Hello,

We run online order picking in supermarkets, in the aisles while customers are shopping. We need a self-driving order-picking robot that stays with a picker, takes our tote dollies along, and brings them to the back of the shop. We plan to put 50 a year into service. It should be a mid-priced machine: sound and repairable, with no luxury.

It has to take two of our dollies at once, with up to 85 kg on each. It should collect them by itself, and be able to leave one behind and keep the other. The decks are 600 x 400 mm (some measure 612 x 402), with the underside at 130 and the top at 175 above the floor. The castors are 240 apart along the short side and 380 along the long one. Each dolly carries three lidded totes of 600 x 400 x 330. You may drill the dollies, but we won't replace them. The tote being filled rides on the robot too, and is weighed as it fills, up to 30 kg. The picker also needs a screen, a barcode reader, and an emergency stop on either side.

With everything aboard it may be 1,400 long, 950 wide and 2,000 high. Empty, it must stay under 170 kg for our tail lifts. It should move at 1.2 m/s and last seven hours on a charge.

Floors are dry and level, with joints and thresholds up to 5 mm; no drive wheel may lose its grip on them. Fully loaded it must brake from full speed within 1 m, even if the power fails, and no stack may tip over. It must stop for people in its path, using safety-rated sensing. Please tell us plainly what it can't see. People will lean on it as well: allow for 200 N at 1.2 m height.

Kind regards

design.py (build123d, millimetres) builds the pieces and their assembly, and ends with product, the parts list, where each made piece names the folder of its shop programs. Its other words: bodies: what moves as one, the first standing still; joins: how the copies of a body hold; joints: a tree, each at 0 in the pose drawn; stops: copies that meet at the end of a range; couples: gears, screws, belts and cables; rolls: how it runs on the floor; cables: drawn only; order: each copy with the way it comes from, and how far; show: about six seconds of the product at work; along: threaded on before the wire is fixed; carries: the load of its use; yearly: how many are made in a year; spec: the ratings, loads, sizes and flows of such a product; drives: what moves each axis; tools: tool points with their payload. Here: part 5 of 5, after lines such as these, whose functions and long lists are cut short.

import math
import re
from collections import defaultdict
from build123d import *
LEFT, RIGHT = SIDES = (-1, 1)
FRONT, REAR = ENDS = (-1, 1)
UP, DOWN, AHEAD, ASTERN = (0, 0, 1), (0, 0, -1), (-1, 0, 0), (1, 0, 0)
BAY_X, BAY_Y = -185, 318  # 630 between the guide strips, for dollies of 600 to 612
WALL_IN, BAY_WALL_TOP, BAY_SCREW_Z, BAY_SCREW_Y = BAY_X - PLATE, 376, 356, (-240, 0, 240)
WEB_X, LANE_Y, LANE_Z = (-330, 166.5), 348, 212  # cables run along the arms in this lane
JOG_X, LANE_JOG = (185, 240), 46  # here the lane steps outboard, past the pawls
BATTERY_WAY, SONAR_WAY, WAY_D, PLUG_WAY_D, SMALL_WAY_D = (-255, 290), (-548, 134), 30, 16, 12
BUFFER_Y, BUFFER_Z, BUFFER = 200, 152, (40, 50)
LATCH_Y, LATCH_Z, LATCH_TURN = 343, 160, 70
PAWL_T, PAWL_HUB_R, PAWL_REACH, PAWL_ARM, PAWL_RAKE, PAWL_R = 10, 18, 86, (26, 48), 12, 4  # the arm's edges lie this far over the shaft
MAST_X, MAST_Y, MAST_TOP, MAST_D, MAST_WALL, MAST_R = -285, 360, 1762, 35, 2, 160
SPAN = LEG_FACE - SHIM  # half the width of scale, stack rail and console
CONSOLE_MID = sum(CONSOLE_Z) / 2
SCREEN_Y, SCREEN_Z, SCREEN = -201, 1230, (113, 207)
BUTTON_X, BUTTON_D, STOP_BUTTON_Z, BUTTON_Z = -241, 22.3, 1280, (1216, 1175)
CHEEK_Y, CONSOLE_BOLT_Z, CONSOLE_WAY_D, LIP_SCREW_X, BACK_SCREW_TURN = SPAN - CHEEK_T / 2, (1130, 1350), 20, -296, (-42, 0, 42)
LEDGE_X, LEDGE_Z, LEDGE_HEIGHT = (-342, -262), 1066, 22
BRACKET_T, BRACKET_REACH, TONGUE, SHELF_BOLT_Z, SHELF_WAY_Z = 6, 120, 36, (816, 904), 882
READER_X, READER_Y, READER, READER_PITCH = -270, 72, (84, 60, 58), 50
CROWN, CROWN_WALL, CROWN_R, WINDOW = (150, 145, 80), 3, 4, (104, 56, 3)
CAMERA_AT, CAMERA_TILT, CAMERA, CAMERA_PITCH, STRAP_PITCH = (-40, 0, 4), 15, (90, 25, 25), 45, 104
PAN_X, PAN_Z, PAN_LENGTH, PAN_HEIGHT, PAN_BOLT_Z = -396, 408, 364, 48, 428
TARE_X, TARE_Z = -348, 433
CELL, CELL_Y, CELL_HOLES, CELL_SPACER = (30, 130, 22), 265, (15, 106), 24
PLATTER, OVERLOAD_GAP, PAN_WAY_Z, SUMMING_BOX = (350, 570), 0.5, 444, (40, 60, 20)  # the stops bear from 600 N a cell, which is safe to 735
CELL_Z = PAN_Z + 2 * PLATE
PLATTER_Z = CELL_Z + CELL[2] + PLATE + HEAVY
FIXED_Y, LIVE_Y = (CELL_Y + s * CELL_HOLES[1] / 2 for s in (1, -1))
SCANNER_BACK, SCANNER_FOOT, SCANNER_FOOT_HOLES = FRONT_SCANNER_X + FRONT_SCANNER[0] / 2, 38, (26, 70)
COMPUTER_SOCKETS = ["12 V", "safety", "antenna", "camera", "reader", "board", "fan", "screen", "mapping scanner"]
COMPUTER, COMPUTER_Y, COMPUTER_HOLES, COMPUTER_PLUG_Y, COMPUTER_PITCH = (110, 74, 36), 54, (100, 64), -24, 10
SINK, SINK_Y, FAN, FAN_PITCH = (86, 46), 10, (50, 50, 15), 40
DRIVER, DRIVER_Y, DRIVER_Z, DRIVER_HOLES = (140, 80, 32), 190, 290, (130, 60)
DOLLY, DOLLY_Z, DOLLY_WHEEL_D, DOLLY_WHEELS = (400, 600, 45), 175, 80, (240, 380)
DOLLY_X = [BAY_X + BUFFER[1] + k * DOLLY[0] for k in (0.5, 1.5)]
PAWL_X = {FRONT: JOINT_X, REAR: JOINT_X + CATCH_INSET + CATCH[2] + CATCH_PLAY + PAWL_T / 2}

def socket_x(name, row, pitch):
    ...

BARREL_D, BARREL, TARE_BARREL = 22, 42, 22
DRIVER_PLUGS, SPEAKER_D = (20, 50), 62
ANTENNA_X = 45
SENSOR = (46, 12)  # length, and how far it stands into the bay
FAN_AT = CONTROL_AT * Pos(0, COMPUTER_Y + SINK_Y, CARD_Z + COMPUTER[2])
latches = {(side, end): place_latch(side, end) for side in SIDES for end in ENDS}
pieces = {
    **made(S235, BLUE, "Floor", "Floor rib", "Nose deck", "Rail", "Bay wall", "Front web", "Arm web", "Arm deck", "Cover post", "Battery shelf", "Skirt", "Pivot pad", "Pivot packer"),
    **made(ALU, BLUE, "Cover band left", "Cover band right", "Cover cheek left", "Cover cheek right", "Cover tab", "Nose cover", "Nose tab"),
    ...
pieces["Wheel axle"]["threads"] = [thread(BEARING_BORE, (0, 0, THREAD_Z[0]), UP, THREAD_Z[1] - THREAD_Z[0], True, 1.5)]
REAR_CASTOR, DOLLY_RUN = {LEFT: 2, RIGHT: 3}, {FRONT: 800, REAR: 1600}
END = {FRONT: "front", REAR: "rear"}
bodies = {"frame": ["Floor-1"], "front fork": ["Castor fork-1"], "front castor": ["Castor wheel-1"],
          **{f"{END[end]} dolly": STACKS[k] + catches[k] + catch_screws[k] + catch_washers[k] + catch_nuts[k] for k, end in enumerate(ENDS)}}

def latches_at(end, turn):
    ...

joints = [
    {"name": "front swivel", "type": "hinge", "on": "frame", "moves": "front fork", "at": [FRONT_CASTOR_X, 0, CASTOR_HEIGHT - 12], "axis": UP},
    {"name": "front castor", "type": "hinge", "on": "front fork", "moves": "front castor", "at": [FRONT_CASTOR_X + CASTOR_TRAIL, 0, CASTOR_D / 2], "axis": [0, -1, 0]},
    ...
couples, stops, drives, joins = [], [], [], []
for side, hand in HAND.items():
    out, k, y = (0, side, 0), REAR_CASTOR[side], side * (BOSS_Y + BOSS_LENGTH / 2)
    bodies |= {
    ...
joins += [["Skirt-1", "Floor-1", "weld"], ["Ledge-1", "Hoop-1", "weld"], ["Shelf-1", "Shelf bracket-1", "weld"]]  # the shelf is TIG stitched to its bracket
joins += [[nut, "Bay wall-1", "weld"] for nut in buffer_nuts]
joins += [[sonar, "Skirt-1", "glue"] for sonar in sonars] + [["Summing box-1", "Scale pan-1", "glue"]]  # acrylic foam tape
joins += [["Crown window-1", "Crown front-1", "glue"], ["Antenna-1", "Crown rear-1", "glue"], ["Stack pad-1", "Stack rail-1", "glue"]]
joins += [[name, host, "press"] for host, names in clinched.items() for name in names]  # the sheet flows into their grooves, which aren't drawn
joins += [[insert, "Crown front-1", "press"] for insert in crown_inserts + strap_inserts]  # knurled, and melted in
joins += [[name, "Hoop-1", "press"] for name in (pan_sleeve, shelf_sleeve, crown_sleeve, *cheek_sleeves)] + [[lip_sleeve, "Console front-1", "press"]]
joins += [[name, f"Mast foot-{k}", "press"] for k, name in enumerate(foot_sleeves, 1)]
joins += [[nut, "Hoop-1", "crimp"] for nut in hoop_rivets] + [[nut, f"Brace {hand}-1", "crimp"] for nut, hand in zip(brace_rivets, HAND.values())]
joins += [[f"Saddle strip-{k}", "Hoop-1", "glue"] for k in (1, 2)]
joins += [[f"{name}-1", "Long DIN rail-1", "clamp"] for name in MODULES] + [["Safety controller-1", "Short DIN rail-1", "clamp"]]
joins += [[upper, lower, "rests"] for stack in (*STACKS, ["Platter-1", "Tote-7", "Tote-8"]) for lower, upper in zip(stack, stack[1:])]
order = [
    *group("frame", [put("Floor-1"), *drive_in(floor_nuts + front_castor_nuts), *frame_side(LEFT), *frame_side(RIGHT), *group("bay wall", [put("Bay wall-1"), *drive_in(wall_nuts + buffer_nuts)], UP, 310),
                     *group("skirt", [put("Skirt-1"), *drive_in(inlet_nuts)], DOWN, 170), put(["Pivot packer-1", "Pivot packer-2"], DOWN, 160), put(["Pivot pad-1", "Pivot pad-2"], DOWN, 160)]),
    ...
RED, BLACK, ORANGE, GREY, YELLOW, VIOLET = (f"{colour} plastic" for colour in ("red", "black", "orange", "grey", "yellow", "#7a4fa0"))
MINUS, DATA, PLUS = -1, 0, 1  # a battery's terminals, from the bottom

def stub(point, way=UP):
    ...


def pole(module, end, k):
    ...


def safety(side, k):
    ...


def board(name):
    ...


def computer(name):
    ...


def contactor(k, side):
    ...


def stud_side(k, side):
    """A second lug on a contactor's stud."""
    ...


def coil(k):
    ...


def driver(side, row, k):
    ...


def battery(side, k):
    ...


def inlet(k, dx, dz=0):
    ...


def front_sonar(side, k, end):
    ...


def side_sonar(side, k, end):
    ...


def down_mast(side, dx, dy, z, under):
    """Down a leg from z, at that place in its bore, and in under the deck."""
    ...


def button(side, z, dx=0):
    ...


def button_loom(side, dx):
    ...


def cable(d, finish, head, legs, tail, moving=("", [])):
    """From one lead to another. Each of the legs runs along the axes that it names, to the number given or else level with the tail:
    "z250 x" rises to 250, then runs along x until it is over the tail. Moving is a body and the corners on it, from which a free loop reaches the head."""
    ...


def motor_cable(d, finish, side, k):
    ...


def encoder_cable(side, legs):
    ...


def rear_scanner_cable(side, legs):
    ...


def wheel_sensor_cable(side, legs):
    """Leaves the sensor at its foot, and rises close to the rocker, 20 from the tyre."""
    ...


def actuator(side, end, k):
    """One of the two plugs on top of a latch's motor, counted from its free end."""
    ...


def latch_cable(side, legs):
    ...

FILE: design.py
def latch_link(side):
    """From the front motor round the pawls to the rear one."""
    legs = f"z{LANE_Z - 6} x{JOG_X[0]} x{JOG_X[1]}y{side * (LATCH_Y + LANE_JOG)} x355 x400y x"
    return cable(4, GREY, actuator(side, FRONT, 1), legs, actuator(side, REAR, 0))


def cell_cable(side):
    y, box = side * FIXED_Y, (PAN_X - SUMMING_BOX[0] / 2, side * SUMMING_BOX[1] / 4, CELL_WAY_Z)
    return cable(4, GREY, stub((PAN_X - CELL[0] / 2, y, CELL_WAY_Z), AHEAD), f"x{PAN_X - 45} y", stub(box, AHEAD))


CAMERA_AT_Z, CELL_WAY_Z = MAST_TOP + CAMERA_AT[2], CELL_Z + 8
FAN_LEAD = stub((FAN_AT * Pos(socket_x("fan", COMPUTER_SOCKETS, COMPUTER_PITCH), -FAN[1] / 2, FAN[2] / 2)).position, (0, -1, 0))
FRONT_SCANNER_LEAD = stub((SCANNER_BACK + 8, 0, LANE_Z), ASTERN)
DOLLY_SENSOR_LEAD = stub((BAY_X + SENSOR[1] - SENSOR[0], 0, BUFFER_Z), AHEAD)
SPEAKER_LEAD = stub((WALL_IN - 15, 0, DRIVER_Z - SPEAKER_D / 2), DOWN)
CELL_LEAD = [(PAN_X + SUMMING_BOX[0] / 2, 0, CELL_WAY_Z), (MAST_X - 2, 0, CELL_WAY_Z), (MAST_X - 2, -296, CELL_WAY_Z), (MAST_X - 2, -326, PAN_WAY_Z), *down_mast(LEFT, -2, 0, PAN_WAY_Z, 5)]
TARE_LEAD = [(TARE_X, TARE_BARREL - SPAN, TARE_Z), (TARE_X, -300, TARE_Z), (MAST_X + 2.2, -300, PAN_WAY_Z), *down_mast(LEFT, 2.2, 0, PAN_WAY_Z, 5)]
SCREEN_LEAD = [(MAST_X - 6, SCREEN_Y - SCREEN[0] / 2 - 2, CONSOLE_MID), *down_mast(LEFT, -6, 4, CONSOLE_MID, 14)]
MAPPING_LEAD = [(LIP_SCREW_X, 0, LEDGE_Z), (LIP_SCREW_X, 0, CONSOLE_MID), (LIP_SCREW_X, -60, CONSOLE_MID), (MAST_X, -120, CONSOLE_MID), *down_mast(LEFT, 0, 9, CONSOLE_MID, 14)]
READER_LEAD = [(MAST_X, READER_Y + READER[1] / 2, SHELF_WAY_Z), *down_mast(RIGHT, 0, -1, SHELF_WAY_Z, 5)]
CAMERA_LEAD = [(MAST_X + CAMERA_AT[0], 0, CAMERA_AT_Z), (MAST_X + 6, 0, CAMERA_AT_Z), *down_mast(RIGHT, 6, CAMERA_AT[2], CAMERA_AT_Z, 14)]
ANTENNA_LEAD = [(MAST_X + x, 5, MAST_TOP + z) for x, z in ((ANTENNA_X - 15, 35), (-31, 35), (-31, -1), (11, -1))] + down_mast(RIGHT, 11, -1, MAST_TOP - 1, 14)

# Rails
#   48 V, 40 A: two 25.6 V packs in series, each with its BMS and a 50 A fuse -> isolator -> breaker -> fused distribution block, in 6 mm2.
#     The right pack's minus is the left one's plus, so each pack's CAN port is isolated from its cells and takes its ground from the bus.
#   Charging, 20 A: socket -> ideal diode and 25 A fuse -> the packs' side of the isolator, and back from the block, in 4 mm2. The socket is dead without a charger, and the isolator still makes the robot dead with one.
#   48 V to the drives, 20 A running and 36 A peak: block -> contactor 1 -> contactor 2 -> right driver -> left driver, in 6 mm2.
#     At a reset contactor 2 closes, the pre-charge relay fills the drivers through 47 ohm (1.2 A, 0.5 s), and then contactor 1 closes across it.
#   24 V, 5 A: converter -> safety controller, which feeds scanners, encoders, wheel sensors, the three coils, buttons, and the drivers' logic and brakes; and -> control board, 2 A.
#   24 V to the latches' motors, 1 A for a pair: control board -> a safety relay's contact in the safety controller -> control board -> each side's front motor -> its rear motor.
#   24 V to the latches' logic and encoders, 0.1 A, never switched: control board -> a core of its own in the same cables. So each pawl reports its angle all the time.
#   12 V, 5 A: converter -> computer, which feeds its fan, screen and mapping scanner, and at 5 V camera and barcode reader.
#   5 V, 0.5 A: the control board's regulator -> sonars and speaker, and at 3.3 V its controller and the load cells.
# Red and black runs are single cores, but for the converters'; every other cable has all the cores of its unit, out and back.
# Each motor has a hybrid cable (3 x 1.5 mm2, earth, and its brake's pair) and a feedback cable to its own driver, which has the brake output.
# The stop buttons (two channels each), three safety scanners, two safety encoders, two wheel sensors and the charging socket's inhibit contact go to the safety controller.
# It checks each wheel's pulses against its pinion's encoder, and stops the robot if a belt jumps or breaks.
# The control board is the CAN master of drivers, packs and latch motors, and reads the load cells through their summing box, tare button, dolly sensor and two chains of four sonars.
# It has two lines to the safety controller. Ready releases the drives, and drops when a sonar sees something near.
# Latched is up while all four pawls report shut; only then may the robot run at 1.2 m/s, and only forward.
# Without it the robot is docking: the safety encoders hold it to 0.3 m/s either way, and the rear scanners change to fields that leave out the bay's mouth.
# So it drives off a dolly, or backs onto one, with its pawls open; a pawl that lifts under way slows it to that creep.
# The push buttons (reset, and brake release to push it by hand) share the stop buttons' looms. Without power, the brakes are released by their levers.
# The latches' motors have power only at standstill, and turn one pair at a time; under way their brakes hold the pawls.
# On a stop the safety controller cuts that power, lets the drivers brake, takes their torque away and opens both contactors, and the spring brakes close. The drivers' ramps keep to 1.0 m/s2.
cables = [
    # Supply
    cable(6, BLACK, battery(LEFT, PLUS), "y-280 z346 y280 z", battery(RIGHT, MINUS)),
    cable(6, RED, battery(RIGHT, PLUS), "y298 x z", inlet(1, 5)),
    cable(6, RED, inlet(1, -5), "y170 xz200 y", pole("Breaker", FRONT, 1)),
    cable(6, BLACK, battery(LEFT, MINUS), "y-226 x-370 yz246 x", pole("Breaker", FRONT, 0)),
    cable(6, RED, pole("Breaker", REAR, 1), "z200 y", pole("Distribution block", REAR, 4)),
    cable(6, BLACK, pole("Breaker", REAR, 0), "z210 y", pole("Distribution block", REAR, 5)),
    cable(5, BLACK, inlet(0, -5), "y248 xz248 y", pole("Distribution block", FRONT, 5)),
    cable(5, RED, inlet(0, 0, -7), "y x", pole("Charge diode", REAR, 1)),
    cable(5, RED, pole("Charge diode", REAR, 0), "z xy300", inlet(1, 0, -8)),
    cable(3, RED, pole("Pre-charge relay", REAR, 0), "z x-378 y", stud_side(0, LEFT)),
    cable(3, RED, pole("Pre-charge relay", REAR, 1), "z x-386 y", stud_side(0, RIGHT)),
    cable(6, RED, pole("Distribution block", REAR, 0), "z196 xy172 z244 y", contactor(0, LEFT)),
    cable(6, RED, contactor(0, RIGHT), "z212 x-304 y x", contactor(1, LEFT)),
    cable(6, RED, contactor(1, RIGHT), "z216 x-308y z", driver(RIGHT, -1, 2)),
    cable(6, BLACK, pole("Distribution block", REAR, 2), "z204 x-360 yz", driver(RIGHT, -1, 1)),
    cable(9, ORANGE, driver(RIGHT, -1, -1), "x-260 y", driver(LEFT, -1, -1)),
    cable(5, BLACK, pole("Distribution block", FRONT, 3), "z214 x-522 yz228 x", pole("Converter 24 V", FRONT, 1)),
    cable(5, BLACK, pole("Distribution block", FRONT, 1), "z192 x-522 y x", pole("Converter 12 V", FRONT, 1)),
    cable(5, BLACK, pole("Converter 24 V", REAR, 0), "z228 xy", safety(RIGHT, 0)),
    cable(4, BLACK, pole("Converter 24 V", REAR, 2), "z232 xy", board("24 V")),
    cable(4, BLACK, pole("Converter 12 V", REAR, 0), "z236 y-110 xy", computer("12 V")),
    # Drives, and the CAN bus from the board through the drivers to the batteries
    *[motor_cable(d, finish, s, k) for s in SIDES for k, (d, finish) in enumerate(((7, ORANGE), (5, "green plastic")))],
    cable(4, VIOLET, board("CAN"), "z208 x-250y-192 z y", driver(LEFT, -1, 2)),
    cable(4, VIOLET, driver(LEFT, 1, -1), "x-246 z282 y z", driver(RIGHT, 1, -1)),
    cable(4, VIOLET, battery(LEFT, DATA), "y-270 x-280z y", driver(LEFT, 1, 2)),
    cable(4, VIOLET, battery(RIGHT, DATA), "y294 x-276z y", driver(RIGHT, 1, 2)),
    # Stop circuit
    encoder_cable(LEFT, "y x"),
    encoder_cable(RIGHT, "y x"),
    cable(5, YELLOW, button_loom(LEFT, 6), "y-76 xz224 y", safety(LEFT, 5)),
    cable(5, YELLOW, button_loom(RIGHT, -6), "y76 xz224 y", safety(RIGHT, 5)),
    *[cable(3, YELLOW, button(s, upper, 6 * k), f"y{s * (SPAN - BARREL - 13)} z", button(s, lower, 6 * k)) for s in SIDES for k, upper, lower in zip(SIDES, (STOP_BUTTON_Z, BUTTON_Z[0]), BUTTON_Z)],
    rear_scanner_cable(LEFT, "y-134 xz228 y"),
    rear_scanner_cable(RIGHT, "y134 xz228 y"),
    cable(5, YELLOW, FRONT_SCANNER_LEAD, "x-428 yz244 x", safety(LEFT, 3)),
    cable(5, YELLOW, safety(LEFT, 6), "z y", driver(LEFT, 1, 1)),
    cable(5, YELLOW, safety(RIGHT, 6), "z y", driver(RIGHT, 1, 1)),
    cable(4, YELLOW, safety(RIGHT, 3), "z220 y x-316 z", coil(0)),
    cable(3, YELLOW, safety(RIGHT, 2), "z218 y x", pole("Pre-charge relay", FRONT, 0)),
    wheel_sensor_cable(LEFT, "y-104 xz238 y"),
    wheel_sensor_cable(RIGHT, "y104 xz238 y"),
    cable(5, YELLOW, safety(LEFT, 4), "z250 xy", board("safety")),
    cable(4, YELLOW, safety(RIGHT, 4), "z220 y94 x-316z y", coil(1)),
    cable(3, YELLOW, safety(RIGHT, 1), "z240 x-420y260 z x", inlet(0, 6)),
    cable(5, GREY, safety(LEFT, 1), "z230 xy", computer("safety")),
    # Computer
    cable(5, GREY, SCREEN_LEAD, "y x", computer("screen")),
    cable(5, GREY, MAPPING_LEAD, "y-114 x y", computer("mapping scanner")),
    cable(5, GREY, CAMERA_LEAD, "y-70 x y", computer("camera")),
    cable(3, GREY, ANTENNA_LEAD, "y z238 x", computer("antenna")),
    cable(4, GREY, READER_LEAD, "y148 x-362z230 y x", computer("reader")),
    cable(3, GREY, board("computer"), "z184 xy", computer("board")),
    cable(2, GREY, FAN_LEAD, "y", computer("fan")),
    # Control board
    latch_cable(LEFT, "y-252 xz202 y"),
    latch_cable(RIGHT, "y-162 xz204 y"),
    *[latch_link(s) for s in SIDES],
    *[cell_cable(s) for s in SIDES],
    cable(4, GREY, CELL_LEAD, "y x", board("load cell")),
    cable(3, GREY, TARE_LEAD, "y-160 xz208 y", board("tare")),
    cable(4, GREY, DOLLY_SENSOR_LEAD, "x-274 z208 y-108 x y", board("dolly sensor")),
    cable(3, GREY, SPEAKER_LEAD, "z218 y-68 x-398 y-165 xy", board("speaker")),
    cable(4, GREY, board("left sonars"), "z186 x y", front_sonar(LEFT, 0, -1)),
    cable(4, GREY, board("right sonars"), "z226 x-432y z150 x", front_sonar(RIGHT, 0, -1)),
    *[cable(4, GREY, front_sonar(s, 0, 1), f"z{SONAR_WAY[1]} y", front_sonar(s, 1, -1)) for s in SIDES],
    *[cable(4, GREY, front_sonar(s, 1, 1), f"z{SONAR_WAY[1]} x{SONAR_WAY[0]} y{s * 358} x-480y x", side_sonar(s, 0, -1)) for s in SIDES],
    *[cable(4, GREY, side_sonar(s, 0, 1), f"z140 y{s * (LANE_Y + 2)}z172 z{LANE_Z - 4} x{JOG_X[0]} x{JOG_X[1]}y{s * (LANE_Y + 2 + LANE_JOG)} x455 x520yz140 x", side_sonar(s, 1, -1)) for s in SIDES],
]


product = {
    "name": "Store robot with dolly bay",
    "yearly": 50,
    "pieces": pieces,
    "bodies": bodies,
    "joins": joins,
    "joints": joints,
    "stops": stops,
    "couples": couples,
    "drives": drives,
    "rolls": {"along": AHEAD, "wheels": [["left wheel", "Tyre-1"], ["right wheel", "Tyre-2"], *[[f"{name} castor", f"Castor wheel-{k}"] for k, name in enumerate(("front", "left", "right"), 1)]]},
    # The dollies bear their own load, and the robot only tows them
    "tools": [{"on": "Platter-1", "at": [PAN_X, 0, PLATTER_Z], "payload_kg": 30}, *[{"on": f"Dolly-{k}", "at": [x, 0, DOLLY_Z], "payload_kg": 85} for k, x in enumerate(DOLLY_X, 1)]],
    "carries": [{"on": ["Platter-1"], "newtons": 300}, {"on": ["Shelf-1"], "newtons": 50}],
    "cables": cables,
    "order": order,
    "show": [
        {"move": {"roll": 500}, "seconds": 1},
        {"move": latches_at(REAR, LATCH_TURN), "seconds": 0.6},
        {"move": {"roll": 900, "rear dolly": 400}, "seconds": 1.4, "steady": True},
        {"move": latches_at(REAR, 0), "seconds": 0.6},
        {"move": {"roll": 1300, "rear dolly": 800}, "seconds": 1},
        {"move": latches_at(REAR, LATCH_TURN), "seconds": 0.6},
        {"move": latches_at(FRONT, LATCH_TURN), "seconds": 0.6},
        {"move": {"roll": 1300 + DOLLY_RUN[FRONT], **{f"{END[end]} dolly": DOLLY_RUN[end] for end in ENDS}}, "seconds": 2.7, "steady": True},
    ],
    "spec": {"size": [None, None, MAST_TOP + CROWN[2] / 2], "grams": 150000, "volts": 48, "watts": 900, "run_hours": 7,
             "loads": [{"on": latches[s, REAR]["Pawl"], "newtons": 463, "way": ASTERN, "at": [PAWL_X[REAR] - PAWL_T / 2, s * (LATCH_Y - PAWL_REACH + PAWL_RAKE), LATCH_Z + sum(PAWL_ARM) / 2]} for s in SIDES]},  # a wheel's peak thrust
}
